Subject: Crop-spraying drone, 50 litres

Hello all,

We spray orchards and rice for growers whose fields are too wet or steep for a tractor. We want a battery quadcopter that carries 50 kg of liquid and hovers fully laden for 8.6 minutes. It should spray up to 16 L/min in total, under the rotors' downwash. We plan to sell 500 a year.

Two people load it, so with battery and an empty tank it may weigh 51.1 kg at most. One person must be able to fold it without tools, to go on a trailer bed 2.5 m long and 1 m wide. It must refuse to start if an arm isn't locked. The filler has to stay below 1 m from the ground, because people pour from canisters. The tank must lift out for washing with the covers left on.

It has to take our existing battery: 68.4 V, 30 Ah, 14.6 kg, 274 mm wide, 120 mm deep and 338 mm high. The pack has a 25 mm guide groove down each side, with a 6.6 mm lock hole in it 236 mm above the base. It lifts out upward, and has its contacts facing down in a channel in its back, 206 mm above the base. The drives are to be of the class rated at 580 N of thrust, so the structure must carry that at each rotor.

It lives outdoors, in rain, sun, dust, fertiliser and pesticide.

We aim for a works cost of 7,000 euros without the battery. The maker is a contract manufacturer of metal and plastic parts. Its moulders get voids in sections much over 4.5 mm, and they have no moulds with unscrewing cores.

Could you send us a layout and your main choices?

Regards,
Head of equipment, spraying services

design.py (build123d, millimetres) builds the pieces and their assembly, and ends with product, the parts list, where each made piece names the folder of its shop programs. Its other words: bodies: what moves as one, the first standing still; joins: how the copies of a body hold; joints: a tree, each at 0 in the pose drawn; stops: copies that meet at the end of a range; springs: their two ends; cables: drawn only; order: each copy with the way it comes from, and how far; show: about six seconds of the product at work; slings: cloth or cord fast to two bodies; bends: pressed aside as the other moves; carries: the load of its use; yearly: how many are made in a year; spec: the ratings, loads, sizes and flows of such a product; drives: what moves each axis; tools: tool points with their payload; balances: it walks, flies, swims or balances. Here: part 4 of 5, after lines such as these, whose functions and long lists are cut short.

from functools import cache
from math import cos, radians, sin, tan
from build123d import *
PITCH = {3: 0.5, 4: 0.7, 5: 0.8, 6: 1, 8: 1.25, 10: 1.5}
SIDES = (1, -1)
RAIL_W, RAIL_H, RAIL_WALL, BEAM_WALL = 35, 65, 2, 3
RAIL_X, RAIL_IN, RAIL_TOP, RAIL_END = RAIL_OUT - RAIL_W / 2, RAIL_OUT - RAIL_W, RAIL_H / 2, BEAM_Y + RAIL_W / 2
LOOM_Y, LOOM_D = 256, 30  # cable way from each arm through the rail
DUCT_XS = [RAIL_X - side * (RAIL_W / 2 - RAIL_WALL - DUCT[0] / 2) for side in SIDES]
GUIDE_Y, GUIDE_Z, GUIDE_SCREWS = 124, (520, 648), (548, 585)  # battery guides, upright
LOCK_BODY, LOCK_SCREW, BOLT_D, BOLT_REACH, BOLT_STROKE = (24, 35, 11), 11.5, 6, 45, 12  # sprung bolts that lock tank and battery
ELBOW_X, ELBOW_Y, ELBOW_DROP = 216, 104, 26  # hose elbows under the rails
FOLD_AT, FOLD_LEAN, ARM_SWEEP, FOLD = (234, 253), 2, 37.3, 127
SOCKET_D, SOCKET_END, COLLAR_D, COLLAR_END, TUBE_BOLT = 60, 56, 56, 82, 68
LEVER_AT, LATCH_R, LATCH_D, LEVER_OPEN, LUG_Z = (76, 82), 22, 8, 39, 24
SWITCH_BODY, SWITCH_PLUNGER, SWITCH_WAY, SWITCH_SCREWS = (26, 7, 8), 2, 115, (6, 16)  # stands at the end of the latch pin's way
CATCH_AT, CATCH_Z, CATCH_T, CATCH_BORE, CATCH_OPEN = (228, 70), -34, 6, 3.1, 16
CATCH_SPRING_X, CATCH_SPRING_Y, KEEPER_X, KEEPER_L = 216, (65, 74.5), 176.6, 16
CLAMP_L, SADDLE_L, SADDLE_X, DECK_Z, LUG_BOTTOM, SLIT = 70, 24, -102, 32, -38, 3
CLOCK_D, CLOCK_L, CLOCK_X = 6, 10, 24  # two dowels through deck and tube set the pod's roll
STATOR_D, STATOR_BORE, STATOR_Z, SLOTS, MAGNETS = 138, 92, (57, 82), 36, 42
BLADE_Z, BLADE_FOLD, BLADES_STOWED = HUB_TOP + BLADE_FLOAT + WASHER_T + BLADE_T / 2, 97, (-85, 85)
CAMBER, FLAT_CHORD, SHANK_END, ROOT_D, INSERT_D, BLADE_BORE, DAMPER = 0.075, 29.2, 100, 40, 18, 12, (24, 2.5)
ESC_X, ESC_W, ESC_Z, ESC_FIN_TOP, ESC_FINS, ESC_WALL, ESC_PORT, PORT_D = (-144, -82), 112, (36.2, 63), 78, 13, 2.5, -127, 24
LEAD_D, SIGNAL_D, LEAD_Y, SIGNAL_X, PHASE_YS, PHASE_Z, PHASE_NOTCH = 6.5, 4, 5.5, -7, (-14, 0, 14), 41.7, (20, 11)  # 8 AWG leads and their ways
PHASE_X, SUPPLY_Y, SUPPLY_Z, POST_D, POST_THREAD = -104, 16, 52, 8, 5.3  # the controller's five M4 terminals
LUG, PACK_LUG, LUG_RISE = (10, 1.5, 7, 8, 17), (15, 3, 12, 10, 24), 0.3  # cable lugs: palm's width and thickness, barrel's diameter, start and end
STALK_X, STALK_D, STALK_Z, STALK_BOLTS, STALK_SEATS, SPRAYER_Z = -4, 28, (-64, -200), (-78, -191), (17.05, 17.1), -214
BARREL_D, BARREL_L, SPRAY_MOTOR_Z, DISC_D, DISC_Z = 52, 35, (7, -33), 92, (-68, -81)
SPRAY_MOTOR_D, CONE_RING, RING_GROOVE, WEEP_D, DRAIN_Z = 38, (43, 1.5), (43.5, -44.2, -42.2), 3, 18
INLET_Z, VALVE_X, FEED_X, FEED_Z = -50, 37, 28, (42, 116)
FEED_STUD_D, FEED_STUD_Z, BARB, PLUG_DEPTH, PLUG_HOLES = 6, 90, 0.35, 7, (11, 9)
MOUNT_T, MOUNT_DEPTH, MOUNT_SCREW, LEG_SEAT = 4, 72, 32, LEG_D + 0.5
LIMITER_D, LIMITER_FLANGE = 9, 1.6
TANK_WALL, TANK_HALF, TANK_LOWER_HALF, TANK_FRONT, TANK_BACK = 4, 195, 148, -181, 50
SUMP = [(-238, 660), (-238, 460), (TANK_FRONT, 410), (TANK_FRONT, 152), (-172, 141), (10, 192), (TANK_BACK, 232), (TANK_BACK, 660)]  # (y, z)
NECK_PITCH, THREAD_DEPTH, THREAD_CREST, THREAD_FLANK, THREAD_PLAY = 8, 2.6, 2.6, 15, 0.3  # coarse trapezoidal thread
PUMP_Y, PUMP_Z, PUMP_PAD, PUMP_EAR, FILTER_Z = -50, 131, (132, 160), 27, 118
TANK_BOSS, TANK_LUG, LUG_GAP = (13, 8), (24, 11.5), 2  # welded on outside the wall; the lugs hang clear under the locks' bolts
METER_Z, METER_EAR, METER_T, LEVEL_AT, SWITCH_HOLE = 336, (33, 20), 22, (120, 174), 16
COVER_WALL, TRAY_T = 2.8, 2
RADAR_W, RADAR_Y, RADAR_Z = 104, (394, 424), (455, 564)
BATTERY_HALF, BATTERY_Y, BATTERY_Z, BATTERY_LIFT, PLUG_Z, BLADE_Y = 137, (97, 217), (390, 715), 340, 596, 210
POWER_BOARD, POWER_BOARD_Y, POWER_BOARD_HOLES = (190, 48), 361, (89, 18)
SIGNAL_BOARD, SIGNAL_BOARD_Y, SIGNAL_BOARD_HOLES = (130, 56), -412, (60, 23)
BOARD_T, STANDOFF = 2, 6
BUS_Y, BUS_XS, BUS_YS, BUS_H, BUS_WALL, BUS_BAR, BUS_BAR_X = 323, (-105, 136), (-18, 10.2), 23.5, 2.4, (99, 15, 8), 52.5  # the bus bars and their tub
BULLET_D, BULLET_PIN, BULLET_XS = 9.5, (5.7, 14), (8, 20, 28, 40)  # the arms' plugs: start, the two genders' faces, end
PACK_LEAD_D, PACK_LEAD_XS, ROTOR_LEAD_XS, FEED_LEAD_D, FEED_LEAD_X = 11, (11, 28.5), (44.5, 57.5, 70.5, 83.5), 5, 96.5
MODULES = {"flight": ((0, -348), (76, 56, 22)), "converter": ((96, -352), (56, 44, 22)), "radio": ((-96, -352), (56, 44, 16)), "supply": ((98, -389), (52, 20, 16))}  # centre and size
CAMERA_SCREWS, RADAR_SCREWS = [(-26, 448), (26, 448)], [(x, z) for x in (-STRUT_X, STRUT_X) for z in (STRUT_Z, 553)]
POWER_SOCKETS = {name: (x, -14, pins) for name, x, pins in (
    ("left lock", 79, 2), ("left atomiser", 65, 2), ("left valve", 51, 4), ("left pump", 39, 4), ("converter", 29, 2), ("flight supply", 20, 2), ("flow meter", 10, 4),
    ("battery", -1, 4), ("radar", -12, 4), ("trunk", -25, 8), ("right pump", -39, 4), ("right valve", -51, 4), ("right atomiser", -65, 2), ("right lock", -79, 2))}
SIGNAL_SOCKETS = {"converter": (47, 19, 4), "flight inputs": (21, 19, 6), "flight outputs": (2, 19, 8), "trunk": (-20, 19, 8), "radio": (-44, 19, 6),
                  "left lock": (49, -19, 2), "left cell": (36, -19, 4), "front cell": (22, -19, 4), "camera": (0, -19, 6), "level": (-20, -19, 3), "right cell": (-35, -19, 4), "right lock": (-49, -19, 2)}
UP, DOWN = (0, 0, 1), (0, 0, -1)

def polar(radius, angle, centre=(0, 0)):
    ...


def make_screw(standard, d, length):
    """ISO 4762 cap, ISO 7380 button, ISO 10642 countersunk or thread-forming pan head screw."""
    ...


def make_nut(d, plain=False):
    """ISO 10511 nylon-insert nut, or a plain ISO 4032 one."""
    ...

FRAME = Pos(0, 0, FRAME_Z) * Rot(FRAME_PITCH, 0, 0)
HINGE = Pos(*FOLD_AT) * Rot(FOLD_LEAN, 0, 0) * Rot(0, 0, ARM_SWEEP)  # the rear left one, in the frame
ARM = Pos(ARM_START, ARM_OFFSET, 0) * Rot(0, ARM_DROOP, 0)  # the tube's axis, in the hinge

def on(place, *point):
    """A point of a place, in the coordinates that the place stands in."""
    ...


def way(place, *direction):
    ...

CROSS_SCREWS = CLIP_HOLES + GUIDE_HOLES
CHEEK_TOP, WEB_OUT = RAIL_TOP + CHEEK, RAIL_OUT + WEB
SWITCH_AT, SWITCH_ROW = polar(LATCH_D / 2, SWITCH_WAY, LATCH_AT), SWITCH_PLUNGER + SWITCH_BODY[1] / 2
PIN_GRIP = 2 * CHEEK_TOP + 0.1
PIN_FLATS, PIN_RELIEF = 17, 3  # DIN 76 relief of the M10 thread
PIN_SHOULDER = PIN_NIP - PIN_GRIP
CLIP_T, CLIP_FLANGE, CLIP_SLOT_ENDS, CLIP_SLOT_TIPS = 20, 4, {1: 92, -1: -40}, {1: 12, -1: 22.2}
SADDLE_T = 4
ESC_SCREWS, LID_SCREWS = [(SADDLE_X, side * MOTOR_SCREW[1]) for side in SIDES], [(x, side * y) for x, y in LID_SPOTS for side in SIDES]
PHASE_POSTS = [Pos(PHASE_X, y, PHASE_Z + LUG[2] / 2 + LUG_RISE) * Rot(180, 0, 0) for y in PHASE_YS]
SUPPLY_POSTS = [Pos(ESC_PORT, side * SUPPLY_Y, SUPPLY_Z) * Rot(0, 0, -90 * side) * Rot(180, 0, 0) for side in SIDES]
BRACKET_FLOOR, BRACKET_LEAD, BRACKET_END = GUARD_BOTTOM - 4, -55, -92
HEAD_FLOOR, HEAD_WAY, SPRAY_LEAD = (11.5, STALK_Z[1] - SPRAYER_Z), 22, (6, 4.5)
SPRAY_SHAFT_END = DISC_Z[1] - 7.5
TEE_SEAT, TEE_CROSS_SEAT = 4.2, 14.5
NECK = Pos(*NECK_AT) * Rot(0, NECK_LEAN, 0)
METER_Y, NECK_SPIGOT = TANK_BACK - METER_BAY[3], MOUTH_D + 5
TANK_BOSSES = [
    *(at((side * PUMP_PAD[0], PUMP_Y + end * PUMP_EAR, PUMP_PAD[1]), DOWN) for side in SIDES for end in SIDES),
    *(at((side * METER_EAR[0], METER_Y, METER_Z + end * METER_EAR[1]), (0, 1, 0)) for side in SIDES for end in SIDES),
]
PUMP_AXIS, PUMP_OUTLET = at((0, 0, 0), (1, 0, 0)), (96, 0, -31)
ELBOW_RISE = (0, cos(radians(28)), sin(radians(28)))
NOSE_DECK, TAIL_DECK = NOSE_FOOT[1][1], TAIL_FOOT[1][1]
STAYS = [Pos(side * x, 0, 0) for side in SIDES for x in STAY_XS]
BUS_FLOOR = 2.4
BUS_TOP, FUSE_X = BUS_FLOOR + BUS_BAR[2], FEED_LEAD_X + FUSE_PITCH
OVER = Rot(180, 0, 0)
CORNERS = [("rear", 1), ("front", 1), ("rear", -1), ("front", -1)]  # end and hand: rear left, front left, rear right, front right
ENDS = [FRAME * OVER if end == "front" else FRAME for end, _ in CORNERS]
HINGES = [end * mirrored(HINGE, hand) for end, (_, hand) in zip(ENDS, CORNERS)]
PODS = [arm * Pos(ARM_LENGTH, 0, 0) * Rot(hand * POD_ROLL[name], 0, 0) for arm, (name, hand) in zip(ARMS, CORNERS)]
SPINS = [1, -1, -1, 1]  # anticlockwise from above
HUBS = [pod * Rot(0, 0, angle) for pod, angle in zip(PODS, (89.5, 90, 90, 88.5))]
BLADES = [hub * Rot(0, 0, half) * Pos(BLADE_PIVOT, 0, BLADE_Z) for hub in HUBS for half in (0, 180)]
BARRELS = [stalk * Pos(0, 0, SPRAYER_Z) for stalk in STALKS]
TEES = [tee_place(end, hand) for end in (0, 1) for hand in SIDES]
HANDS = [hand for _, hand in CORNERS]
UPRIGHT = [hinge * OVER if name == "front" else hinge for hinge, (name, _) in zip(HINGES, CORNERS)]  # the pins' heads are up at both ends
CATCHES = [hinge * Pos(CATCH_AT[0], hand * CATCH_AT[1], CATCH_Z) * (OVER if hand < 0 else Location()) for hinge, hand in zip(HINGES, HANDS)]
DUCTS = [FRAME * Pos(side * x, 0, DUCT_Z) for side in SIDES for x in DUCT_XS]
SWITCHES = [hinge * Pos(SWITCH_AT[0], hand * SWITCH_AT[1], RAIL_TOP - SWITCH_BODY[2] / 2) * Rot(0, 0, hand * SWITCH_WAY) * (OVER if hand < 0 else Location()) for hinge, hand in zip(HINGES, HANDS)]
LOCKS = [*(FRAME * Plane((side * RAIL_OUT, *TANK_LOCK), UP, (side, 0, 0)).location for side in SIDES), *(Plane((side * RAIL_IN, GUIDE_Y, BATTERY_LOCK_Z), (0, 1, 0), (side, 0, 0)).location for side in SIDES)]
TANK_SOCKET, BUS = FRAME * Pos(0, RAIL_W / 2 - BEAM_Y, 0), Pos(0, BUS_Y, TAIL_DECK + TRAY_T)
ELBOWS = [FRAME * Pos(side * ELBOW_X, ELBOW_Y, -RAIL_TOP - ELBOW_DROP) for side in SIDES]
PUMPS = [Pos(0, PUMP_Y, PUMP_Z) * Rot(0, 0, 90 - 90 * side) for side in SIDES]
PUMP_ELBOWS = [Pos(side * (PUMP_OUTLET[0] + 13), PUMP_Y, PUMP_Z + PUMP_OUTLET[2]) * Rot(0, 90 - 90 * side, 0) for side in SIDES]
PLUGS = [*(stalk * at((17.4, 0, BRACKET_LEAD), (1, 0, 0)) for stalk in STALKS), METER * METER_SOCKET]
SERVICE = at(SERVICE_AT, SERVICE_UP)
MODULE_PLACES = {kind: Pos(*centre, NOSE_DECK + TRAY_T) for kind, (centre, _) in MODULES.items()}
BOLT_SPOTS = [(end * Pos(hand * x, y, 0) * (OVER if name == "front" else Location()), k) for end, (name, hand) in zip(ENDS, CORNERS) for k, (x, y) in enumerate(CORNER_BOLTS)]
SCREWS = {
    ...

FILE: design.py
    "Tank screw, nylon patch": ("ISO4762", 4, 8, [stud * Pos(0, 0, TANK_BOSS[1] + 3) for stud in TANK_BOSSES]),
}


def under(name, grip):
    """The nuts of these screws."""
    return [head * Pos(0, 0, -grip) * OVER for head in SCREWS[name][3]]


NUTS = {
    "Corner nut": (6, under("Corner bolt", 2 * CHEEK_TOP + MOUNT_T + LIMITER_FLANGE)),
    "Clip nut": (5, under("Clip screw, nylon patch", CLIP_FLANGE + RAIL_W)),
    "Deck nut": (4, under("Deck screw", 2 * TRAY_T)[:8] + under("Deck screw", BUS_FLOOR + TRAY_T)[8:]),
    "Disc nut": (4, [barrel * Pos(0, 0, DISC_Z[1] - 1) * OVER for barrel in BARRELS]),
    "Tee nut": (4, under("Tee screw", 2 * TEE_SEAT)),
    "Brace nut": (4, under("Brace screw", 2 * TEE_CROSS_SEAT)),
    "Foot nut": (4, under("Foot screw", 10)),
    "Saddle nut": (4, under("Saddle screw", 2 * SADDLE_T + SLIT + 0.2)),
    "Tube nut": (5, under("Tube bolt", 62)),
    "Stalk nut": (4, [head * Pos(0, 0, -2 * half) * OVER for head, half in zip(SCREWS["Stalk bolt"][3], STALK_SEATS * 2)]),
    "Hinge nut": (10, [pin * Pos(0, 0, -PIN_GRIP / 2) * OVER for pin in UPRIGHT]),
}
PLAIN_NUTS = ["Clip nut"]  # low, so that the screws end well short of the tank


def placed(places, piece):
    return [place * piece for place in places]


def screws(name):
    return placed(SCREWS[name][3], make_screw(*SCREWS[name][:3]))


def nuts(name):
    return placed(NUTS[name][1], make_nut(NUTS[name][0], name in PLAIN_NUTS))


# ---------------------------------------------------------------- Pieces, bodies and joints
BLACK, DARK, ANODISED, BLUE_GREY = "black plastic", "#232325 paint", "#232325 anodised", "#8792a3 plastic"
NYLON, ALLOY, PROFILE, CAST = "PA6-GF30", "aluminium 6061-T6", "aluminium 6063-T6", "aluminium A356"  # the foundry delivers it as T6
MADE = {
    "Left rail": (ALLOY, ANODISED), "Right rail": (ALLOY, ANODISED), "End beam": (ALLOY, ANODISED), "Bay bar": (PROFILE, ANODISED), "Battery guide": (PROFILE, ANODISED),
    "Left hinge base": (CAST, DARK), "Right hinge base": (CAST, DARK), "Left arm socket": (CAST, DARK), "Right arm socket": (CAST, DARK),
    "Left latch lever": (CAST, DARK), "Right latch lever": (CAST, DARK), "Hinge pin": ("stainless steel 420", "blackened steel"),
    "Stop pad": ("rubber EPDM", "black rubber"), "Corner shim": ("aluminium 5052-H32", ANODISED), "Beam shim": ("aluminium 5052-H32", ANODISED),
    "Catch": (ALLOY, ANODISED), "Catch spring": ("stainless steel 304", "stainless steel"), "Keeper": (PROFILE, ANODISED), "Stowage clip": ("PA6", BLACK), "Clip pad": ("rubber EPDM", "black rubber"),
    "Leg mount": (NYLON, BLACK), "Left skid": (ALLOY, DARK), "Right skid": (ALLOY, DARK), "Front brace": (ALLOY, DARK), "Rear brace": (ALLOY, DARK),
    "Tee half A": (NYLON, BLACK), "Tee half B": (NYLON, BLACK), "Foot": ("rubber EPDM", "black rubber"),
    "Motor clamp": (ALLOY, ANODISED), "Controller saddle": (NYLON, BLACK), "Controller case": ("aluminium A380", DARK), "Controller lid": ("aluminium 5052-H32", ANODISED),
    "Controller gasket": ("rubber EPDM", "black rubber"),
    "Pod guard": (NYLON, BLACK), "Pod plate": ("aluminium 5052-H32", ANODISED), "Motor base": (ALLOY, ANODISED), "Rotor bell": (ALLOY, ANODISED),
    "Motor shaft": ("stainless steel 303", "stainless steel"), "Bearing spacer": (ALLOY, "aluminium"), "Shaft retainer": ("stainless steel 304", "stainless steel"),
    "Blade hub": ("aluminium 7075-T6", ANODISED), "Hub plate": ("aluminium 7075-T6", ANODISED), "Blade bush": ("stainless steel 303", "stainless steel"), "Blade friction washer": ("PTFE", "white plastic"),
    "Blade insert": (ALLOY, ANODISED),
    "Anticlockwise blade": (NYLON, "#3a3a3c plastic"), "Clockwise blade": (NYLON, "#3a3a3c plastic"),
    "Anticlockwise core": (NYLON, "#3a3a3c plastic"), "Clockwise core": (NYLON, "#3a3a3c plastic"),
    "Atomiser bracket": (NYLON, BLACK), "Atomiser stalk": (ALLOY, ANODISED), "Atomiser head": ("PP-GF30", BLACK), "Atomiser barrel": (ALLOY, ANODISED),
    "Atomiser cone": (NYLON, BLACK), "Atomiser disc": ("PP-GF30", BLACK),
    "Tank": ("HDPE", "#dcdcdc plastic"), "Filler neck": ("HDPE", "#dcdcdc plastic"), "Filler cap": ("PP", BLACK), "Cap dish": ("PP", BLACK), "Cap gasket": ("rubber EPDM", "black rubber"), "Cap tether": ("TPE", BLACK), "Filler basket": ("PP", "white plastic"),
    "Nose tray": ("aluminium 5052-H32", ANODISED), "Tail tray": ("aluminium 5052-H32", ANODISED), "Power board": ("FR4", "green"), "Signal board": ("FR4", "green"),
    "Nose stay": ("aluminium 5052-H32", ANODISED), "Bus tub": ("PBT-GF30 V0", BLACK), "Bus bar": ("copper", "tin"), "Bus lid": ("PC V0", BLACK), "Radar strut": ("aluminium 5052-H32", ANODISED),
    "Hood": ("ASA", BLUE_GREY), "Chin": ("ASA", BLUE_GREY), "Tail cover": ("ASA", BLUE_GREY),
}
STATOR, SPRAY_MOTOR = "wound stator of an outrunner motor 138 x 25, 36 slots, 50 rpm/V, 68 V, 90 A lasting, 180 A peak", "brushless motor 3840 with potted driver, IP67, 68 V 550 W, 15000 rpm"
PUMP, CAMERA_UNIT = "impeller pump with brushless motor and driver, 68 V 130 W, 8 L/min", "camera with two LED lamps, 12 V 12 W"
LOCK, TANK_CONNECTOR = "sprung locking bolt 6 mm with rest position, stainless", "sealed connector 12-way, 100 V 7 A, screw-locked"
TUBES = ["Rear left arm tube", "Front left arm tube", "Rear right arm tube", "Front right arm tube"]
# The tubes, the spray valve's pipe, the rail elbows' ears and the battery plug's arm are their suppliers' variants for this aircraft
BOUGHT = {  # name as sold, material, finish, grams
    **{name: (f"woven carbon tube 50 x 46, cut and drilled, {name[:-9].lower()}", "carbon fibre", "#2c2c2e plastic", 390) for name in TUBES},
    "Lock housing": (LOCK, "PA6-GF30", BLACK, 14), "Lock bolt": (LOCK, "stainless steel 304", "blackened steel", 18),
    "Arm switch": ("sealed snap-action microswitch with pin plunger, IP67, gold contacts, 30 V 0.1 A, 1.4 mm overtravel", "PA6-GF30", BLACK, 4),
    "Service switch": ("snap-in latching push-button 16 mm, IP67, gold contacts, 30 V 0.1 A", "PA6-GF30", "#c0281e plastic", 12),
    "Tank socket": (TANK_CONNECTOR, "PBT-GF30 V0", BLACK, 25), "Tank plug": (TANK_CONNECTOR + " plug", "PBT-GF30 V0", BLACK, 22),
    "Sealed plug": ("sealed connector IP67, 2 power and 4 signal pins, 100 V 20 A, screw-locked", "PBT-GF30 V0", BLACK, 12),
    "Meter plug": ("sealed connector IP67, 4 pins, 30 V 2 A, screw-locked", "PBT-GF30 V0", BLACK, 8),
    "Controller potting": ("silicone potting compound, thermally conductive", "silicone", "#3c3c3c rubber", 35),
    "Cable duct": ("closed cable duct 12 x 26 x 1, 460 long", "PC-ABS V0", "grey plastic", 39),
    "Phase lug": ("crimp ring lug 8 AWG M4, tinned, sleeved", "copper", "tin", 3), "Supply lug": ("crimp ring lug 8 AWG M4, 90 degrees, tinned, sleeved", "copper", "tin", 3),
    "Pack lug": ("crimp ring lug 35 mm2 M6, narrow palm, tinned, sleeved", "copper", "tin", 14), "Feed lug": ("crimp ring lug 10 AWG M5, tinned, sleeved", "copper", "tin", 3),
    "Feed fuse": ("bolt-down fuse 40 A 100 V DC, M5 at 30", "copper", "#d8801e plastic", 5), "Fuse insert": ("knurled press-in insert M5 x 8", "brass", "brass", 1.5),
    **{f"{pole} {half}": (f"latching single-pole connector 5.7 mm, insulated, 120 A, {pole.lower()} coding, {kind}", "copper", finish, 7)
       for pole, finish in (("Plus", "#c0281e plastic"), ("Minus", BLACK)) for half, kind in (("socket", "M5 bolt-on socket"), ("plug", "8 AWG crimp plug"))},
    "Rail spacer": ("round spacer 8 x 5.3 x 33", "aluminium", "aluminium", 2.5), "Board support": ("self-adhesive board support post 10 x 6", "PA6", "white plastic", 0.5),
    "Head grommet": ("sealing grommet 22 for one 4.5 mm lead", "rubber EPDM", "black rubber", 3), "Switch grommet": ("sealing grommet 12 x 16 for a 4 mm wall", "rubber FKM", "black rubber", 2),

    "Phase grommet": ("slit sealing grommet 40 x 11 for three 6.5 mm leads", "silicone", "black rubber", 2), "Breather": ("two-way tank vent valve 22 mm, FKM, opens at 0.3 kPa inward and 2 kPa outward", "rubber FKM", "black rubber", 5),
    "Hinge bush": ("flanged polymer plain bearing 12 x 14 x 12", "PPS-GF40", BLACK, 1.2),
    "Lever pin": ("hardened stainless dowel ISO 8734 8 x 60", "stainless steel 420", "blackened steel", 23), "Latch pin": ("hardened stainless dowel ISO 8734 8 x 80", "stainless steel 420", "blackened steel", 31),
    "Rail grommet": ("grommet 27 x 30 for 2 mm sheet", "rubber EPDM", "black rubber", 1.5), "Hinge grommet": ("grommet 27 x 30 for an 8 mm wall", "rubber EPDM", "black rubber", 2.5),
    "Lid grommet": ("slit sealing grommet 24 x 18 for three leads", "rubber EPDM", "black rubber", 7), "Compression limiter": ("flanged compression limiter M6, 9 x 4", "aluminium", "aluminium", 0.7),
    "Stator core": (STATOR, "electrical steel", "grey steel", 860), "Stator winding": (STATOR, "copper", "#5a3422 paint", 430),
    "Magnet ring": ("magnet ring of an outrunner motor 138 x 25, 42 poles", "steel", DARK, 620),
    "Controller power stage": ("sensorless FOC motor driver, 18S, 120 V transistors, 100 A lasting, 200 A peak, M4 screw terminals with barriers, PWM and CAN", "FR4", "green", 210),
    "Spray motor": (SPRAY_MOTOR, "aluminium", "aluminium", 150), "Spray motor shaft": (SPRAY_MOTOR, "stainless steel", "stainless steel", 13),
    "Disc bush": ("flanged knurled insert M4 x 14, stainless", "stainless steel 316", "stainless steel", 2),
    "Shaft seal": ("lip seal 5 x 10 x 4, FKM", "rubber FKM", "black rubber", 0.5), "Spray valve": ("solenoid valve 12 V 4 W with feed pipe, 12 mm push-in", "PP", BLACK, 60),
    "Left rail elbow": ("push-in elbow 12 mm with ear, left", "acetal (POM)", BLACK, 20), "Right rail elbow": ("push-in elbow 12 mm with ear, right", "acetal (POM)", BLACK, 20),
    "Pump elbow": ("push-in stem elbow 12 mm", "acetal (POM)", BLACK, 12),
    "Tank boss": ("spin-weld boss 13 x 8 with blind stainless insert M4", "HDPE", "#dcdcdc plastic", 2), "Tank lug": ("spin-weld stud 24 x 11.5", "HDPE", "#dcdcdc plastic", 4),
    "Suction filter": ("suction filter 80 mesh with two pump ports and sealed unions", "PP", BLACK, 170), "Pump": (PUMP, "PP", BLACK, 330), "Pump impeller": (PUMP, "PP", BLACK, 50),
    "Outlet seal": ("O-ring 43 x 3, FKM", "rubber FKM", "black rubber", 2), "Flow meter": ("two-channel flow meter 12 V, 12 mm push-in", "PP", BLACK, 140), "Level switch": ("level switch 5 V, 12 mm stem", "PP", BLACK, 15),
    "Rear load cell": ("button load cell 50 kg, tall", "aluminium", DARK, 70), "Front load cell": ("button load cell 50 kg, low", "aluminium", DARK, 50),
    "Flight controller": ("flight controller 5 V 5 W with two supply inputs, damped triple IMU, barometer, compass, RTK receiver, four PWM ports and two isolated CAN ports", "aluminium", DARK, 130),
    "Flight supply": ("DC converter 36-150 V to 5 V 15 W with voltage sensing, sealed", "aluminium", "aluminium", 35),
    "Converter": ("DC converter 36-150 V to 12 V 100 W, sealed", "aluminium", "aluminium", 120), "Radio": ("radio data link 12 V 6 W", "ABS", BLACK, 60),
    "Camera": (CAMERA_UNIT, "PC", BLACK, 95), "Camera window": (CAMERA_UNIT, "glass", "#b9a3ad glass", 1), "Lamp window": (CAMERA_UNIT, "glass", "#b9a3ad glass", 1),
    "Radar": ("obstacle radar 12 V 4 W", "PC", "#2a2a2a plastic", 260), "Antenna": ("helical RTK antenna", "ABS", BLACK, 25),
    "Battery plug": ("floating blade connector 100 V, 300 A lasting, 700 A for 30 s, with two CAN pins and mounting arm", "PBT-GF30 V0", BLACK, 200),
    "Battery": ("lithium battery 18S 68.4 V 30 Ah with BMS on CAN, protection, thermistor, fuse, switch and pre-charge", "PC-ABS V0", "#8d8d8d plastic", 14600),
}
STANDARD = {"Sealing washer": "NYLON M3", "Stand-off": "STANDOFF M3x8", "Bearing outer ring": "BEARING 6004", "Bearing inner ring": "BEARING 6004"}


def thread(male, d, pitch, start, end):
    return {"male": male, "d": d, "pitch": pitch, "from": list(start), "to": list(end)}


def tapped(d, entries, along, depth):
    return [thread(False, d, PITCH[d], entry, Vector(entry) + Vector(along) * depth) for entry in entries]


THREADS = {
    "Hinge pin": [thread(True, 10, 1.5, (0, 0, -PIN_GRIP - 14), (0, 0, PIN_SHOULDER - PIN_RELIEF))],
    "Spray motor shaft": [thread(True, 4, PITCH[4], (0, 0, SPRAY_SHAFT_END), (0, 0, DISC_Z[0]))], "Disc bush": tapped(4, [(0, 0, DISC_Z[0])], DOWN, DISC_Z[0] - DISC_Z[1] + 1),
    "Controller power stage": tapped(4, [tuple(post.position) for post in PHASE_POSTS + SUPPLY_POSTS], UP, POST_THREAD), "Fuse insert": tapped(5, [(0, 0, BUS_BAR[2])], DOWN, BUS_BAR[2]),
    "Arm switch": tapped(3, [(SWITCH_ROW, y, SWITCH_BODY[2] / 2) for y in SWITCH_SCREWS], DOWN, SWITCH_BODY[2]),
    "Tank boss": tapped(4, [(0, 0, TANK_BOSS[1])], DOWN, TANK_BOSS[1] - 1), "Spray motor": tapped(3, [(0, side * 12.5, SPRAY_MOTOR_Z[1]) for side in SIDES], UP, 9),
    "Camera": tapped(4, [(x, 0, 0) for x, _ in CAMERA_SCREWS], UP, 8), "Radar": tapped(4, [(x, RADAR_Y[0], z) for x, z in RADAR_SCREWS], (0, 1, 0), 8),
    **{name: tapped(4, [(side * (size[0] / 2 - 8), 0, 0) for side in SIDES], UP, 8) for name, (_, size) in zip(("Flight controller", "Converter", "Radio", "Flight supply"), MODULES.values())},
}
STAINLESS, BRIGHT = "stainless steel 304", ("Hub screw, thread lock", "Plate screw, thread lock", "Tee screw", "Board screw, nylon patch")
PIECES = {
    **{name: {"folder": name.lower().replace(" ", "_"), "material": material, "finish": finish} for name, (material, finish) in MADE.items()},
    **{name: {"bought": sold, "material": material, "finish": finish, "grams": grams} for name, (sold, material, finish, grams) in BOUGHT.items()},
    **{name: {"bought": size} for name, size in STANDARD.items()},
    "Catch pin": {"bought": "ISO2338 3x20", "material": STAINLESS, "finish": "blackened steel"},
    "Pod dowel": {"bought": f"ISO2338 {CLOCK_D}x{CLOCK_L}", "material": STAINLESS, "finish": "stainless steel"},
    "Blade damper ring": {"bought": "ORING {}x{}".format(*DAMPER), "material": "silicone", "finish": "black rubber"},
    "Cone seal": {"bought": "ORING {}x{}".format(*CONE_RING), "material": "rubber FKM", "finish": "black rubber"},
    **{name: {"bought": f"{standard} {'' if standard == 'TAPPING' else 'M'}{d}x{length}", "material": STAINLESS, "finish": "stainless steel" if name in BRIGHT else "blackened steel"} for name, (standard, d, length, _) in SCREWS.items()},
    **{name: {"bought": f"{'ISO4032' if name in PLAIN_NUTS else 'ISO10511'} M{d}", "material": STAINLESS, "finish": "blackened steel"} for name, (d, _) in NUTS.items()},
}
for name, threads in THREADS.items():
    PIECES[name]["threads"] = threads
NAMES = ["rear left", "front left", "rear right", "front right"]
ARM_NUMBERS, SIDE_NAMES = range(4), ("left", "right")


def nth(name, k=0, each=1):
    """The copies of a piece in the k-th place, which has so many each."""
    return [f"{name}-{k * each + i + 1}" for i in range(each)]


def every(name):
    return nth(name, 0, len((SCREWS.get(name) or NUTS[name])[-1]))


def one(name, k=0):
    return f"{name}-{k + 1}"


def sided(name, k):
    return f"{('Left', 'Right')[k // 2]} {name}-{k % 2 + 1}"


def blade_copy(k, half, shot="blade"):
    return f"{'Anticlockwise' if SPINS[k] > 0 else 'Clockwise'} {shot}-{k // 2 * 2 + half + 1}"


def carried(k, counts):
    return [copy for name, each in counts.items() for copy in nth(name, k, each)]


ON_ARM = {"Hinge bush": 2, "Lever pin": 1, "Keeper": 1, "Tube bolt": 1, "Tube nut": 1, "Motor clamp": 1, "Pod dowel": 2, "Controller saddle": 1, "Pinch screw, nylon patch": 2, "Saddle screw": 1, "Saddle nut": 1,
          "Controller potting": 1, "Controller gasket": 1, "Phase grommet": 1, "Lid screw, nylon patch": len(LID_SCREWS), "Phase lug": 3, "Supply lug": 2, "Terminal screw, thread lock": 5,
          "Controller case": 1, "Controller power stage": 1, "Controller lid": 1, "Lid grommet": 1, "Controller screw, nylon patch": 2, "Pod guard": 1, "Guard screw, nylon patch": 4, "Motor base": 1, "Motor screw, thread lock": 4, "Stator core": 1, "Stator winding": 1, "Bearing outer ring": 2}
ON_STALK = {"Atomiser bracket": 1, "Atomiser stalk": 1, "Stalk bolt": 2, "Stalk nut": 2, "Atomiser head": 1, "Atomiser barrel": 1, "Atomiser cone": 1, "Spray motor": 1, "Spray motor screw, nylon patch": 2, "Sealing washer": 2, "Shaft seal": 1, "Spray valve": 1,
            "Head grommet": 1, "Cone seal": 1, "Shell screw, nylon patch": 6, "Sealed plug": 1}
ON_ROTOR = {"Magnet ring": 1, "Rotor bell": 1, "Motor shaft": 1, "Bearing inner ring": 2, "Bearing spacer": 1, "Shaft retainer": 1, "Retainer screw, thread lock": 3, "Blade hub": 1, "Hub screw, thread lock": 4, "Hub plate": 1,
            "Blade bush": 2, "Blade damper ring": 2, "Blade friction washer": 4, "Blade screw, thread lock": 2, "Plate screw, thread lock": 1}
BODIES, JOINTS, JOINS, STOPS, SPRINGS, DRIVES = {"frame": ["Left rail-1"]}, [], [], [], [], []


def hinge(name, parent, place, point=(0, 0, 0), sense=1, **more):
    JOINTS.append({"name": name, "type": "hinge", "on": parent, "moves": name, "at": on(place, *point), "axis": way(place, 0, 0, sense), **more})


for k, (name, hand) in enumerate(zip(NAMES, HANDS)):
    arm, lever, catch, rotor = (f"{name} {part}" for part in ("arm", "lever", "catch", "rotor"))
    blades = [f"{name} blade {half + 1}" for half in range(2)]
    socket, handle, base, tube = sided("arm socket", k), sided("latch lever", k), sided("hinge base", k), one(TUBES[k])
    BODIES[arm] = [socket, tube, *carried(k, ON_ARM), *(nth("Pod plate", k // 2) if k % 2 else carried(k // 2, ON_STALK))]
    BODIES[lever] = [handle, one("Latch pin", k), one("Catch pin", k), one("Catch spring", k)]
    BODIES[catch], BODIES[rotor] = nth("Catch", k), carried(k, ON_ROTOR)
    # One side is folded after the other, front arm and then rear arm; with only one end folded it could tip
    hinge(arm, "frame", HINGES[k], sense=-hand, range=[0, FOLD], holds_by=[one("Latch pin", k), base], after={catch: CATCH_OPEN, lever: LEVER_OPEN, **dict(zip(blades, BLADES_STOWED))})
    hinge(lever, arm, HINGES[k], (LEVER_AT[0], hand * LEVER_AT[1], 0), hand, range=[0, LEVER_OPEN], holds_by=[one("Catch", k), one("Keeper", k)], after={catch: CATCH_OPEN})
    hinge(catch, lever, CATCHES[k], range=[0, CATCH_OPEN])
    hinge(rotor, arm, HUBS[k], (0, 0, BLADE_Z), SPINS[k])
    for half, blade in enumerate(blades):
        BODIES[blade] = [blade_copy(k, half), blade_copy(k, half, "core"), one("Blade insert", 2 * k + half)]
        JOINS += [[*BODIES[blade][:2], "overmould"], [*BODIES[blade][1:], "overmould"]]
        hinge(blade, rotor, BLADES[2 * k + half], range=[-BLADE_FOLD, BLADE_FOLD], holds_by=[one("Blade friction washer", 4 * k + 2 * half), blade_copy(k, half)])
        STOPS += [{"joint": blade, "at": side * BLADE_FOLD, "between": [blade_copy(k, half), one("Blade hub", k)]} for side in SIDES]
    STOPS += [{"joint": arm, "at": 0, "between": [socket, one("Stop pad", k)]}, {"joint": arm, "at": FOLD, "between": [tube, one("Stowage clip", k)]},
              {"joint": lever, "at": 0, "between": [handle, one("Keeper", k)]}, {"joint": lever, "at": LEVER_OPEN, "between": [handle, socket]},
              *({"joint": catch, "at": end, "between": [one("Catch", k), handle]} for end in (0, CATCH_OPEN))]
    seats = [on(CATCHES[k], CATCH_SPRING_X - CATCH_AT[0], y - CATCH_AT[1], 0) for y in CATCH_SPRING_Y]
    SPRINGS.append({"copy": one("Catch spring", k), "from": [lever, seats[0]], "to": [catch, seats[1]]})
    DRIVES.append({"joint": rotor, "by": [one("Stator core", k), one("Magnet ring", k)], "rated": 16, "peak": 33, "speed": 16800})
    JOINS += [[tube, socket, "glue"], [one("Keeper", k), tube, "glue"], [one("Clip pad", k), one("Stowage clip", k), "glue"], [one("Stop pad", k), base, "glue"],
              [one("Lever pin", k), socket, "press"], [one("Latch pin", k), handle, "press"],
              [one("Catch pin", k), handle, "press"], *([bush, socket, "press"] for bush in nth("Hinge bush", k, 2)),
              [one("Motor clamp", k), tube, "clamp"], *([dowel, one("Motor clamp", k), "press"] for dowel in nth("Pod dowel", k, 2)), [one("Controller saddle", k), tube, "clamp"],
              *([one(part, k), one("Controller case", k), "glue"] for part in ("Controller power stage", "Controller potting", "Phase grommet")), [one("Lid grommet", k), one("Controller lid", k), "press"],
              [one("Stator core", k), one("Motor base", k), "glue"], *([ring, one("Motor base", k), "press"] for ring in nth("Bearing outer ring", k, 2)),
              [one("Magnet ring", k), one("Rotor bell", k), "glue"], [one("Motor shaft", k), one("Rotor bell", k), "press"], *([ring, one("Motor shaft", k), "press"] for ring in nth("Bearing inner ring", k, 2))]
for k, side in enumerate(SIDE_NAMES):
    disc, pump = f"{side} atomiser", f"{side} pump"
    BODIES[disc], BODIES[pump] = [one(name, k) for name in ("Atomiser disc", "Spray motor shaft", "Disc bush", "Disc nut")], nth("Pump impeller", k)
    hinge(disc, f"rear {side} arm", BARRELS[k], (0, 0, DISC_Z[0]), -1)  # clockwise from above, which tightens the disc on its right-hand thread
    hinge(pump, "frame", PUMPS[k] * PUMP_AXIS, (0, 0, 66))
    DRIVES += [{"joint": disc, "by": [one("Spray motor", k), one("Spray motor shaft", k)], "rated": 0.35, "peak": 0.55, "speed": 90000},  # 6 L/min at 15,000 rpm, 8 L/min at 12,000
               {"joint": pump, "by": [one("Pump", k), one("Pump impeller", k)], "rated": 0.13, "peak": 0.3, "speed": 54000}]
    JOINS += [[duct, f"{side.title()} rail-1", "glue"] for duct in nth("Cable duct", k, 2)]
    JOINS += [[one("Atomiser disc", k), one("Disc bush", k), "press"], [one("Shaft seal", k), one("Atomiser barrel", k), "press"],
              [one("Sealed plug", k), one("Atomiser bracket", k), "snap"], *([one("Spray valve", k), one(name, k), "snap"] for name in ("Atomiser cone", "Atomiser stalk")),
              [one("Pump elbow", k), one("Pump", k), "press"], [one("Pump", k), "Suction filter-1", "press"],  # a push-in collet and a sealed union
              [one("Antenna", k), "Tail cover-1", "glue"], [one("Tank lug", k), "Tank-1", "weld"], [one("Bus bar", k), "Bus tub-1", "glue"],
              *([one("Foot", 2 * k + end), f"{side.title()} skid-1", "clamp"] for end in range(2))]
LOCK_NAMES = [f"{side} {what} lock" for what in ("tank", "battery") for side in SIDE_NAMES]
for k, (name, place) in enumerate(zip(LOCK_NAMES, LOCKS)):
    BODIES[name] = nth("Lock bolt", k)
    JOINTS.append({"name": name, "type": "slide", "on": "frame", "moves": name, "at": on(place, 0, 0, 0), "axis": way(place, *UP), "range": [0, BOLT_STROKE], "holds_by": [one("Lock bolt", k), one("Lock housing", k)]})
BODIES["battery"] = ["Battery-1"]
JOINTS.append({"name": "battery", "type": "slide", "on": "frame", "moves": "battery", "at": (0, GUIDE_Y, GUIDE_Z[1]), "axis": UP, "range": [0, BATTERY_LIFT], "comes_out": True, "holds_by": "hand", "after": {name: BOLT_STROKE for name in LOCK_NAMES[2:]}})
STOPS.append({"joint": "battery", "at": 0, "between": ["Battery-1", "Battery guide-1"]})
LOAD_CELLS = nth("Rear load cell", 0, 2) + nth("Front load cell", 0, 2)
BODIES["cap"] = ["Filler cap-1", "Cap dish-1", "Cap gasket-1", "Breather-1"]
JOINTS.append({"name": "cap", "type": "screw", "on": "frame", "moves": "cap", "at": on(NECK, 0, 0, 0), "axis": way(NECK, *UP), "pitch": NECK_PITCH, "range": [0, 720], "comes_out": True})
JOINS += [*(["Tank-1", cell, "rests"] for cell in LOAD_CELLS), ["Filler neck-1", "Tank-1", "weld"], ["Filler basket-1", "Filler neck-1", "rests"],
          *([stud, "Tank-1", "weld"] for stud in nth("Tank boss", 0, len(TANK_BOSSES))), ["Breather-1", "Cap dish-1", "press"],
          ["Service switch-1", "Tail cover-1", "snap"], ["Meter plug-1", "Flow meter-1", "snap"], ["Tank plug-1", "Tank socket-1", "press"],  # screw-locked
          ["Level switch-1", "Switch grommet-1", "press"], ["Cap gasket-1", "Filler cap-1", "press"], ["Outlet seal-1", "Suction filter-1", "press"],  # rubber squeezed in its seat
          ["Fuse insert-1", "Bus tub-1", "press"], *([one(f"{pole} plug", k), one(f"{pole} socket", k), "press"] for pole in ("Plus", "Minus") for k in ARM_NUMBERS),
          ["Board support-1", "Tail tray-1", "glue"], ["Cap dish-1", "Filler cap-1", "weld"], ["Cap tether-1", "Cap dish-1", "snap"],
          *([stand, "Tail tray-1" if k < 4 else "Nose tray-1", "press"] for k, stand in enumerate(nth("Stand-off", 0, 8)))]


# ---------------------------------------------------------------- Order of assembly
def put(copies, direction=None, travel=40, place=Location(), **more):
    step = {"put": [copies] if isinstance(copies, str) else list(copies), **more}
    return {**step, "from": way(place, *direction), "travel": travel} if direction else step


def driven(name, numbers=None, sunk=0):
    """Screws or nuts, each along its own axis; those that point the same way go in one step."""
    size, steps = SCREWS.get(name) or NUTS[name], {}
    for k in numbers if numbers is not None else range(len(size[-1])):
        steps.setdefault(tuple(round(c, 5) for c in way(size[-1][k], *UP)), []).append(one(name, k))
    return [put(copies, direction, size[2] + sunk + 2 if name in SCREWS else 20) for direction, copies in steps.items()]


def span(k, each):
    return range(k * each, (k + 1) * each)


def group(name, *steps):
    return {"group": name, "steps": list(steps)}


def motor_steps(k):
    pod, name = PODS[k], NAMES[k]
    rings = [[one("Bearing outer ring", 2 * k + i), one("Bearing inner ring", 2 * k + i)] for i in range(2)]
    return [
        group(f"{name} bell", put(one("Rotor bell", k)), put(one("Motor shaft", k), UP, 70, pod), put(one("Magnet ring", k), DOWN, 60, pod)),
        group(f"{name} motor", put(one("Motor base", k)), put(rings[0], DOWN, 30, pod), put(one("Bearing spacer", k), UP, 35, pod), put(rings[1], UP, 30, pod), put([one("Stator core", k), one("Stator winding", k)], UP, 50, pod),
              put(f"@{name} bell", UP, 70, pod), put(one("Shaft retainer", k), DOWN, 20, pod), *driven("Retainer screw, thread lock", span(k, 3))),
        group(f"{name} controller", put(one("Controller case", k)), put(one("Controller power stage", k), DOWN, 40, pod), put(one("Controller potting", k), in_place="poured"), put(one("Phase grommet", k), DOWN, 20, pod),
              put(nth("Phase lug", k, 3) + nth("Supply lug", k, 2), DOWN, 25, pod), *driven("Terminal screw, thread lock", span(k, 5))),  # wired on the bench, beside its motor
        group(f"{name} lid", put(one("Controller lid", k)), put(one("Lid grommet", k), UP, 20, pod), put(one("Controller gasket", k), UP, 10, pod), put(f"@{name} controller", UP, 40, pod), *driven("Lid screw, nylon patch", span(k, len(LID_SCREWS)))),
    ]


def arm_steps(k):
    joint, pod, name, hand = HINGES[k], PODS[k], NAMES[k], HANDS[k]
    return [
        group(f"{name} latch", put(sided("latch lever", k)), put(one("Catch spring", k), (0, hand, 0), 20, joint),
              put(one("Catch", k), (0, hand, 0), 30, joint), put(one("Catch pin", k), UP, 25, joint)),
        group(f"{name} boom", put(sided("arm socket", k)), put(one("Hinge bush", 2 * k), UP, 20, joint), put(one("Hinge bush", 2 * k + 1), DOWN, 20, joint),
              put(one(TUBES[k]), (1, 0, 0), 90, pod), *driven("Tube bolt", [k]), *driven("Tube nut", [k]), put(one("Keeper", k), (0, hand, 0), 20, joint),
              put(f"@{name} latch", path=[way(joint, 3, 0, 0), way(joint, 0, 60 * hand, 0)]), put(one("Lever pin", k), UP, 70, joint),
              put(one("Controller saddle", k), (1, 0, 0), 170, pod), put(one("Motor clamp", k), (1, 0, 0), 90, pod), put(nth("Pod dowel", k, 2), UP, 15, pod),
              *driven("Pinch screw, nylon patch", span(k, 2)), *driven("Saddle screw", [k]), *driven("Saddle nut", [k]),
              put([f"@{name} motor", f"@{name} lid"], UP, 70, pod),  # as one wired set, whose supply leads go down the tube plug first
              *driven("Motor screw, thread lock", span(k, 4)), *driven("Controller screw, nylon patch", span(k, 2)), put(one("Pod guard", k), DOWN, 100, pod),
              put(one("Pod plate" if k % 2 else "Atomiser bracket", k // 2), DOWN, 20, pod), *driven("Guard screw, nylon patch", span(k, 4))),
        put(one("Hinge grommet", k), (hand, 0, 0), 15), put(one("Stop pad", k), (hand, 0, 0), 10), put(one("Arm switch", k), DOWN, 15, joint), *driven("Switch screw, nylon patch", span(k, 2)),
        put(f"@{name} boom", (0, -hand, 0), 140, joint), put(one("Hinge pin", k), UP, 100, UPRIGHT[k]), *driven("Hinge nut", [k]),
        put(one("Latch pin", k), UP, 85, UPRIGHT[k]),  # pressed into the lever on the bench, and swung into the hooks here
    ]


def atomiser_steps(k):
    place, name = BARRELS[k], f"{SIDE_NAMES[k]} sprayer"
    return [
        group(f"{name} disc", put(one("Atomiser disc", k)), put(one("Disc bush", k), DOWN, 20, place)),
        group(name, put(one("Atomiser barrel", k)), put(one("Shaft seal", k), UP, 50, place), put([one("Spray motor", k), one("Spray motor shaft", k)], UP, 90, place), put(nth("Sealing washer", k, 2), DOWN, 20, place),
              *driven("Spray motor screw, nylon patch", span(k, 2)),
              put(one("Cone seal", k), in_place="opened"), put(one("Atomiser cone", k), DOWN, 45, place), *driven("Shell screw, nylon patch", span(2 * k, 3)),
              put(f"@{name} disc", DOWN, 25, place), *driven("Disc nut", [k]),
              put(one("Atomiser head", k), UP, 25, place), *driven("Shell screw, nylon patch", span(2 * k + 1, 3)), put(one("Head grommet", k), UP, 30, place), put(one("Atomiser stalk", k), UP, 25, place),
              *driven("Stalk bolt", [2 * k + 1]), *driven("Stalk nut", [2 * k + 1]), put(one("Spray valve", k), (1, 0, 0), 20, place)),
        put(f"@{name}", DOWN, 40, place), *driven("Stalk bolt", [2 * k]), *driven("Stalk nut", [2 * k]), put(one("Sealed plug", k), UP, 10, PLUGS[k]),
    ]


def propeller_steps(k):
    hub, washers, blades = HUBS[k], nth("Blade friction washer", k, 4), [f"{NAMES[k]} moulded blade {half + 1}" for half in range(2)]
    return [put(one("Blade hub", k), UP, 20, hub), *driven("Hub screw, thread lock", span(k, 4)), put(nth("Blade bush", k, 2), UP, 20, hub), put(nth("Blade damper ring", k, 2), UP, 20, hub), put(washers[::2], UP, 20, hub),
            *(group(blade, put(one("Blade insert", 2 * k + half)), put(blade_copy(k, half, "core"), UP, 40, hub), put(blade_copy(k, half), UP, 40, hub)) for half, blade in enumerate(blades)), *(put(f"@{blade}", UP, 40, hub) for blade in blades),
            put(washers[1::2], UP, 20, hub), put(one("Hub plate", k), UP, 20, hub), *driven("Plate screw, thread lock", [k]),
            *driven("Blade screw, thread lock", span(k, 2))]


STANDS = nth("Stand-off", 0, 8)
ORDER = [
    put("End beam-1"), put("Left hinge base-1", (1, 0, 0), 120), put("Right hinge base-1", (-1, 0, 0), 120), put(["Left rail-1", "Right rail-1"], (0, -1, 0), 130, FRAME),
    put(nth("Cable duct", 0, len(DUCTS)), (0, -1, 0), 2 * RAIL_END, FRAME),
    put("Left hinge base-2", (1, 0, 0), 120), put("Right hinge base-2", (-1, 0, 0), 120), put("End beam-2", (0, -1, 0), 60, FRAME),
    *(put(one(name, k), (0, 1, 0), 110, end) for k, end in enumerate(ENDS) for name in ("Corner shim", "Beam shim")), *(put(one("Rail grommet", k), (-hand, 0, 0), 10) for k, hand in enumerate(HANDS)),
    *driven("Corner bolt"), put(nth("Leg mount", 0, 4), DOWN, 30, FRAME), put(nth("Compression limiter", 0, len(BOLT_SPOTS)), DOWN, 80, FRAME), *driven("Corner nut"),
    *(put(nth("Rail spacer", k, len(CROSS_SCREWS)), (side, 0, 0), RAIL_W) for k, side in enumerate(SIDES)),
    put("Bay bar-1", UP, 80, FRAME), put(nth("Stowage clip", 0, 2), (1, 0, 0), 20), put(nth("Stowage clip", 1, 2), (-1, 0, 0), 20), *driven("Bar screw, nylon patch"), *driven("Clip screw, nylon patch"), *driven("Clip nut"),
    put(nth("Clip pad", 0, 4), (0, 1, 0), 20, FRAME),
    put("Battery guide-1", (-1, 0, 0), 20), put("Battery guide-2", (1, 0, 0), 20), *driven("Guide screw, nylon patch"), put(LOAD_CELLS, UP, 20, FRAME), put(every("Cell screw"), UP, 50, FRAME),
    put(["Left rail elbow-1", "Right rail elbow-1"], DOWN, 20, FRAME), *driven("Elbow screw"), put("Battery plug-1", (0, -1, 0), 20, FRAME), put("Tank socket-1", (0, 1, 0), 20, FRAME), *driven("Plug screw"),
    put(["Left skid-1", "Right skid-1"], DOWN, 90, FRAME), *driven("Leg screw"),
    *(step for end, brace in enumerate(("Front brace-1", "Rear brace-1")) for step in (
        *(put(one("Tee half A", k), UP, 30, TEES[k]) for k in (2 * end,)), put(one("Tee half B", 2 * end + 1), DOWN, 30, TEES[2 * end + 1]), put(brace, DOWN, 40, TEES[2 * end]),
        put(one("Tee half B", 2 * end), DOWN, 30, TEES[2 * end]), put(one("Tee half A", 2 * end + 1), UP, 30, TEES[2 * end + 1]))),
    *driven("Tee screw"), *driven("Tee nut"), *driven("Brace screw"), *driven("Brace nut"), put(nth("Foot", 0, 4), in_place="opened"), *driven("Foot screw"), *driven("Foot nut"),
    *(step for k in ARM_NUMBERS for step in (*motor_steps(k), *arm_steps(k))),
    group("bus", put("Bus tub-1"), put([*nth("Bus bar", 0, 2), "Fuse insert-1"], UP, 25), put([*nth("Plus socket", 0, 4), *nth("Minus socket", 0, 4), "Feed fuse-1"], UP, 20),
          *driven("Bus screw, thread lock", [*range(8), 10])),
    group("tail deck", put("Tail tray-1"), put(STANDS[:4], DOWN, 15), put(nth("Nose stay", 1, len(STAYS)), DOWN, 20), put("@bus", UP, 30), *driven("Deck screw", range(4, 10)), *driven("Deck nut", range(4, 10)),
          put("Board support-1", UP, 10), put("Power board-1", UP, 20), *driven("Board screw, nylon patch", range(4)), put(nth("Feed lug", 0, 2), UP, 20), *driven("Bus screw, thread lock", (8, 9)),
          put("Radar-1", (0, 1, 0), 20), *driven("Module screw, nylon patch", range(10, 12))),
    put(nth("Radar strut", 0, 2), (0, 1, 0), 20, FRAME), *driven("Stay screw", (8, 9)),
    put("@tail deck", UP, 200), *driven("Tray screw", range(4)), *driven("Stay screw", range(4, 8)), *driven("Strut screw, nylon patch"),
    put(nth("Pack lug", 0, 4), UP, 25), *driven("Pack screw, thread lock"), put([*nth("Plus plug", 0, 4), *nth("Minus plug", 0, 4)], (0, -1, 0), 16), put("Bus lid-1", UP, 20), *driven("Bus lid screw"),
    group("nose deck", put("Nose tray-1"), put(STANDS[4:], DOWN, 15), put("Signal board-1", UP, 20), *driven("Board screw, nylon patch", range(4, 8)),
          put(["Flight controller-1", "Converter-1", "Radio-1", "Flight supply-1"], UP, 30), put(["Camera-1", "Camera window-1", *nth("Lamp window", 0, 2)], (0, -1, 0), 20), *driven("Module screw, nylon patch", range(10))),
    put("@nose deck", DOWN, 60), *driven("Tray screw", range(4, 8)), put(nth("Nose stay", 0, len(STAYS))[::2], UP, 70, FRAME), put(nth("Nose stay", 0, len(STAYS))[1::2], path=[[0, -8, 0], [0, 0, 90]]),
    *driven("Stay screw", range(4)), *driven("Deck screw", range(4)), *driven("Deck nut", range(4)),
    *(step for k in range(2) for step in atomiser_steps(k)),  # the whole loom is plugged into the boards before the covers close
    put("Chin-1", path=[[0, -60, 0], [0, 0, -120]]), *driven("Cover screw", range(4)), put("Hood-1", UP, 150), *driven("Cover screw", range(4, 8)),
    group("tail", put("Tail cover-1"), put(nth("Antenna", 0, 2), DOWN, 220), put("Service switch-1", UP, 30, SERVICE)), put("@tail", UP, 220), *driven("Cover screw", range(8, 12)),
    group("strainer", put("Suction filter-1"), put("Outlet seal-1", in_place="opened")),  # the ring is folded into its groove
    group("tank", put("Tank-1"), put("Filler neck-1", UP, 20, NECK), put(nth("Tank boss", 0, 4), DOWN, 20), put(nth("Tank boss", 1, 4), (0, 1, 0), 20),
          *(put(one("Tank lug", k), (side, 0, 0), 20) for k, side in enumerate(SIDES)), put("Switch grommet-1", (0, -1, 0), 10), put("Level switch-1", (0, -1, 0), 35), put("@strainer", DOWN, 30),
          *(step for k, side in enumerate(SIDES) for step in (put([one("Pump", k), one("Pump impeller", k)], (side, 0, 0), 130), put(one("Pump elbow", k), (side, 0, 0), 60))),
          put("Flow meter-1", (0, 1, 0), 30), *driven("Tank screw, nylon patch"), put("Filler basket-1", UP, 60, NECK)),
    put("@tank", UP, 620), put("Tank plug-1", DOWN, 20, FRAME), put("Meter plug-1", UP, 10, PLUGS[2]),
    group("lid", put("Filler cap-1"), put("Cap dish-1", UP, 30, NECK), put("Cap gasket-1", DOWN, 30, NECK), put("Cap tether-1", UP, 40, NECK), put("Breather-1", DOWN, 40, NECK)), put("@lid", UP, 45, NECK, lead=NECK_PITCH, at=on(NECK, 0, 0, 0)),  # the collar is stretched over the neck first
    put("Battery-1", UP, BATTERY_LIFT), *(put([one("Lock housing", k), one("Lock bolt", k)], UP, BOLT_REACH + 5, lock) for k, lock in enumerate(LOCKS)), *driven("Lock screw", sunk=20),
    *(step for k in ARM_NUMBERS for step in propeller_steps(k)),
]


# ---------------------------------------------------------------- Cables and hoses
# 68.4 V (78 V charged), 220 A in a loaded hover, 470 A at full thrust, 640 A as all rotors speed up:
#   battery (switch, fuse, pre-charge) > blade plug, 300 A lasting and 700 A for 30 s > 2 x 35 mm2 a pole > lugs bolted to the bus bars, 120 mm2
#   each rotor (55 A, 117 A at full thrust): bar > a 120 A plug a pole > 2 x 8 AWG with ring lugs > screw terminals of its controller (100 A lasting, 200 A peak) > 3 x 8 AWG (78 A in a hover, 173 A at 33 N m) > stator
#   power board (29 A at 60 V, with motors of 85%): bars > 40 A fuse on the plus bar > 2 x 10 AWG; from it, each behind its own fuse:
#     atomisers (10.8 A, 17 A peak: 20 A fuse, 23 A socket, 2 x 1.5 mm2, 20 A plug on each bracket), pumps (2.4 A, 5.5 A peak: 7 A fuse, 9 A socket, the tank's 7 A plug), converter (1.8 A) and flight supply (0.3 A)
# 5 V, 1 A: flight supply > flight controller, and nothing else; the controller's second input has a fuse and a regulator of its own on the signal board
# 12 V, 4 A: converter > signal board, with a fuse each for radio, camera with lamps, the sensors' 5 V, and the trunk; trunk > power board, with a fuse each for the valves, the flow meter and the radar
#   the valves and lamps are switched by transistors on the signal board
# Commands: each motor controller has a cable of its own from the flight controller, with its PWM throttle and CAN 1 (250 kbit/s), and runs on either; its settings cap the rotor at 2,800 rpm
#   pumps, atomisers, flow meter, radar and the battery's BMS are on the isolated CAN 2 (125 kbit/s)
# Both boards are dip-coated, and all their sockets lock; those without a seal are packed with dielectric grease
# Stop: there is no button; the remote disarms the controllers, which also stop when both commands fall silent, and the battery has its switch
#   the four arm switches and the tail's service switch lie in one loop, which must be closed before it arms; the service switch is in series with the rear left arm's, in the same plug
POWER_TOP, SIGNAL_TOP = (deck + TRAY_T + STANDOFF + BOARD_T for deck in (TAIL_DECK, NOSE_DECK))
# The spray lines are PA12 tube 12 x 9 with plain, calibrated ends for the push-in fittings, corrugated where they bend, down to 20 mm
# At the fold the line keeps to the outer lane, and loops out behind the pin at 33 mm on what the coil in the arm pays out
HOSE_D, HOSE, LEAST_BEND, COIL = 12, "#e4e4e4 plastic", 3.2, (118, 12, 123, 4)  # the loom's coil in each arm: start, radius, pitch, turns


def cable(d, fixed, moving=(), body=None, finish="black rubber"):
    """Straight runs between corners, bent round each; the moving corners lie on a body."""
    points, bodies = [Vector(p) for p in (*fixed, *moving)], ["frame"] * len(fixed) + [body] * len(moving)
    ways = [(b - a).normalized() for a, b in zip(points, points[1:])]
    through = [(bodies[0], points[0], ways[0])]
    for on_body, corner, into, out in zip(bodies[1:], points[1:], ways, ways[1:]):
        radius, half = LEAST_BEND * d, radians(into.get_angle(out)) / 2
        middle = [(on_body, corner + (out - into).normalized() * radius * (1 / cos(half) - 1), (into + out).normalized())] if half > 0.3 else []
        reach = max(radius * tan(half), 1)
        through += [(on_body, corner - into * reach, into), *middle, (on_body, corner + out * reach, out)]
    through.append((bodies[-1], points[-1], ways[-1]))
    return {"d": d, "finish": finish, "through": [[name, tuple(point), tuple(heading)] for name, point, heading in through]}


def along(place, *points, hand=1):
    return [on(place, hand * x, y, z) for x, y, z in points]

def from_power(name, rise=24):
    """Up out of a socket of the power board, and forward over the bus bars and the rear beam."""
    x, y, _ = POWER_SOCKETS[name]
    return [(x, POWER_BOARD_Y + y, POWER_TOP + z) for z in (6, rise)] + [(x, 250, POWER_TOP + rise)]


def to_signal(name, rise=30):
    x, y, _ = SIGNAL_SOCKETS[name]
    return [(x, SIGNAL_BOARD_Y + y, SIGNAL_TOP + z) for z in (rise, 6)]


def to_module(kind, x, rise=22, y=0):
    return [on(MODULE_PLACES[kind], x, y, MODULES[kind][1][2] + 4 + z) for z in (rise, 0)]


def beside_plug(start):
    """Where a lead from the tail comes down, clear of the battery's plug."""
    return max(abs(start[-1][0]), 70)


def through_rail(start, hand, x, z):
    """In at the rail's rear hole, and along it to the front one."""
    return [*start, *along(FRAME, (beside_plug(start), LOOM_Y + 2, z), (x, LOOM_Y + 2, z), (x, -LOOM_Y - 2, z), hand=hand)]


def to_nose(hand, x, z, height):
    """Out of the rail's front hole, and over the front beam."""
    return along(FRAME, (x + 40, -LOOM_Y - 2, z), (x, -LOOM_Y + 10, height), (x, -RAIL_END - 14, height), hand=hand)


def in_socket(k, lane):
    return along(ENDS[k], *(on(HINGE * ARM, reach, *lane) for reach in (-4, TUBE_BOLT + 20)), hand=HANDS[k])


def to_hinge(k, start, x, z):
    """From the tail to an arm's hinge; x and z are its lane in the rail."""
    end, hand = CORNERS[k]
    if end == "rear":
        return [*start, *along(FRAME, (beside_plug(start), LOOM_Y + 6, z - 3), (WEB_OUT + 8, LOOM_Y + 6, z - 3), hand=hand)]
    return [*through_rail(start, hand, x, z), on(FRAME, hand * (WEB_OUT + 2), -LOOM_Y - 2, z)]


def with_slack(d, k, fixed, near, far, lane, finish="black rubber"):
    """A lead in its lane (y, z) of the loom, which lies in a loose coil in the arm tube and pays out the 70 mm that folding takes."""
    body, (start, radius, pitch, turns) = f"{NAMES[k]} arm", COIL

    def point(turn):
        y, z = polar(radius * sin(radians(90 * min(turn, turns - turn, 0.5) / 0.5)) ** 2, 360 * turn, lane)
        return Vector(along(ENDS[k], on(HINGE * ARM, start + pitch * turn, y, z), hand=HANDS[k])[0])

    coil = [[body, tuple(point(n / 4)), tuple((point(n / 4 + 0.01) - point(n / 4 - 0.01)).normalized())] for n in range(4 * turns + 1)]
    lead = cable(d, fixed, near, body, finish)
    return {**lead, "through": lead["through"] + coil + cable(d, (), far, body)["through"]}


def from_bus(pole, x, d=BULLET_D, end=BULLET_XS[-1]):
    """Forward out of a plug or lug on a bus bar."""
    return [on(BUS, pole * x, y, BUS_TOP + d / 2 + LUG_RISE) for y in (-end, 254 - BUS_Y)]


def arm_cables(k):
    (end, hand), pod, body, under, front = CORNERS[k], PODS[k], f"{NAMES[k]} arm", SUPPLY_Z, k % 2
    lane = 1 if front else -1  # the hose has the rear arms' outer lane
    for side, colour in zip(SIDES, ("red rubber", "black rubber")):
        start = from_bus(side, ROTOR_LEAD_XS[front + 2 * (side != hand)])
        fixed = to_hinge(k, start, DUCT_XS[0], 3.6 + 3.3 * side)
        if side != hand:  # across the aircraft, over the plug's arm
            x, y, z = start[-1][0] + 30 * hand, start[-1][1] + 3.5 * hand, PLUG_Z + 10 + 8 * front
            fixed[2:3] = [(x, y, z), (60 * hand, y, z), (120 * hand, *fixed[2][1:])]
        far = along(pod, (ESC_PORT - 28, LEAD_Y * side, -4), (ESC_PORT, LEAD_Y * side, -4), (ESC_PORT, LEAD_Y * side, under - 11))
        yield with_slack(LEAD_D, k, fixed, in_socket(k, (7 * lane, 3.4 * side)), far, (4.4 * lane, 3.3 * side), colour)
    z = -3 - 4.5 * front
    nose = (to_nose(hand, 30 - 6 * front, z, 50) + to_module("flight", 16 * hand, 40, 16 * front))[::-1]
    rail = [(WEB_OUT + 2, -LOOM_Y - 2, z)] if front else [(DUCT_XS[1], -LOOM_Y - 2, z), (DUCT_XS[1], LOOM_Y + 6, z), (WEB_OUT + 8, LOOM_Y + 6, z)]
    x = ESC_PORT + SIGNAL_X
    yield with_slack(SIGNAL_D, k, nose + along(FRAME, *rail, hand=hand), in_socket(k, (9 * lane, 9)), along(pod, (x - 21, 0, 4), (x, 0, 4), (x, 0, under)), (0.4 * lane, 7.5))
    for y in PHASE_YS:
        yield cable(LEAD_D, (), along(pod, (PHASE_X + LUG[4], y, PHASE_Z), (-69, y, PHASE_Z), (-56, y, STATOR_Z[0] - 6)), body)
    tail = on(SWITCHES[k], SWITCH_PLUNGER + SWITCH_BODY[1], SWITCH_BODY[0] - 6, 0)
    _, y, z = out = on(SWITCHES[k], SWITCH_PLUNGER + SWITCH_BODY[1] + 6, SWITCH_BODY[0] - 6, 0)
    if front:
        yield cable(2.5, [tail, out, (hand * 185, y, z), (hand * 168, y - 6, z + 26), (hand * 160, -350, 525), *to_signal(f"{SIDE_NAMES[hand < 0]} lock", 44)])
    else:
        yield cable(2.5, [tail, out, (hand * 170, 346, z + 16), (hand * 125, 346, POWER_TOP + 20), *from_power(f"{SIDE_NAMES[hand < 0]} lock", 20)[1::-1]])


def spray_lines(side):
    k, name = 1 - side, SIDE_NAMES[side < 0]
    pod, barrel, plug, body, (x, _, z) = PODS[k], BARRELS[k // 2], PLUGS[k // 2], f"rear {name} arm", on(PUMP_ELBOWS[0], 0, 0, 0)
    port, elbow = (13, METER_Y + TANK_BOSS[1] + METER_T / 2), on(ELBOWS[0], 0, 0, 0)
    yield cable(HOSE_D, along(Location(), (x, PUMP_Y + 29, z), (x, 14, z), (55, 52, 165), (port[0] + 8, port[1] + 4, 220), (*port, METER_Z - 65), (*port, METER_Z - 43), hand=side), finish=HOSE)
    yield cable(HOSE_D, along(Location(), (*port, METER_Z + 43), (*port, 420), (128, 62, 480), (152, *elbow[1:]), (ELBOW_X - 29, *elbow[1:]), hand=side), finish=HOSE)
    rise = [on(ELBOWS[k // 2], *(Vector(ELBOW_RISE) * reach)) for reach in (29, 45)] + along(FRAME, (212, 238, 14), (211.5, 284, 14), hand=side)
    down = along(pod, (ESC_PORT - 15, 0, -11), (-60, 0, -9), (-10, 0, 12), (55, 0, 12), (55, 0, -30))
    yield with_slack(HOSE_D, k, rise, in_socket(k, (10.5, 4)), down, (4.5, 0), HOSE)
    yield cable(HOSE_D, (), along(pod, (55, 0, -30), (55, 0, -46)) + along(barrel, (FEED_X, 0, FEED_Z[1] + 14), (FEED_X, 0, FEED_Z[1])), body)  # in a black sleeve where the sun reaches it
    start = from_power(f"{name} atomiser", 22)
    out = along(pod, (ESC_PORT - 15, 10 * side, -16), (45.5, 0, -17.5), (45.5, 0, BRACKET_LEAD)) + [on(plug, 0, 0, 16)]
    yield with_slack(SPRAY_LEAD[1], k, to_hinge(k, start, 0, -5.5), in_socket(k, (-9, -10)), out, (-0.3, -7.7))
    out = along(pod, (ESC_PORT - 15, 14 * side, -13), (46.5, 4.5 * side, -17), (46.5, 4.5 * side, BRACKET_LEAD)) + [on(plug, 0, 0, 16)]
    yield with_slack(3, k, to_hinge(k, from_power(f"{name} valve", 22), 0, -2), in_socket(k, (-13.5, 0)), out, (-8.8, 0))
    yield cable(SPRAY_LEAD[1], (), [on(plug, 0, 0, -PLUG_DEPTH), on(pod, STALK_X + SPRAY_LEAD[0], 0, BRACKET_LEAD - 14), on(barrel, SPRAY_LEAD[0], 0, SPRAY_MOTOR_Z[0])], body)
    yield cable(2.5, (), [on(plug, 0, 0, 16)] + along(pod, (37, 10, BRACKET_LEAD - 6), (STALK_X + FEED_X, 11, -100)) + along(barrel, (FEED_X, 11, 28), (VALVE_X, 7, 8), (VALVE_X, 7, INLET_Z + 26)), body)
    yield cable(4.5, through_rail(from_power(f"{name} pump", 26), side, DUCT_XS[0], -5.4) + along(FRAME, (110, -LOOM_Y - 2, -5.4), hand=side) + along(TANK_SOCKET, (55, 14, 8), (28, 14, 8), hand=side))
    x = -39 + 11 * side
    pump = along(Location(), (120, TANK_FRONT - 4, 132), (138, -150, PUMP_Z - 6), (138, PUMP_Y - 21.2, PUMP_Z - 6), hand=side)
    yield cable(4.5, down_tank(x / 2.5, x) + [(x, TANK_FRONT - 4, 160 + 20 * side)] + pump)


def down_tank(pin, x):
    """From the tank's plug, under its belly, to its front."""
    return along(TANK_SOCKET, (pin, 10, -26), (pin, 10, -56)) + [(x, TANK_FRONT - 4, SUMP[2][1] - 8)]
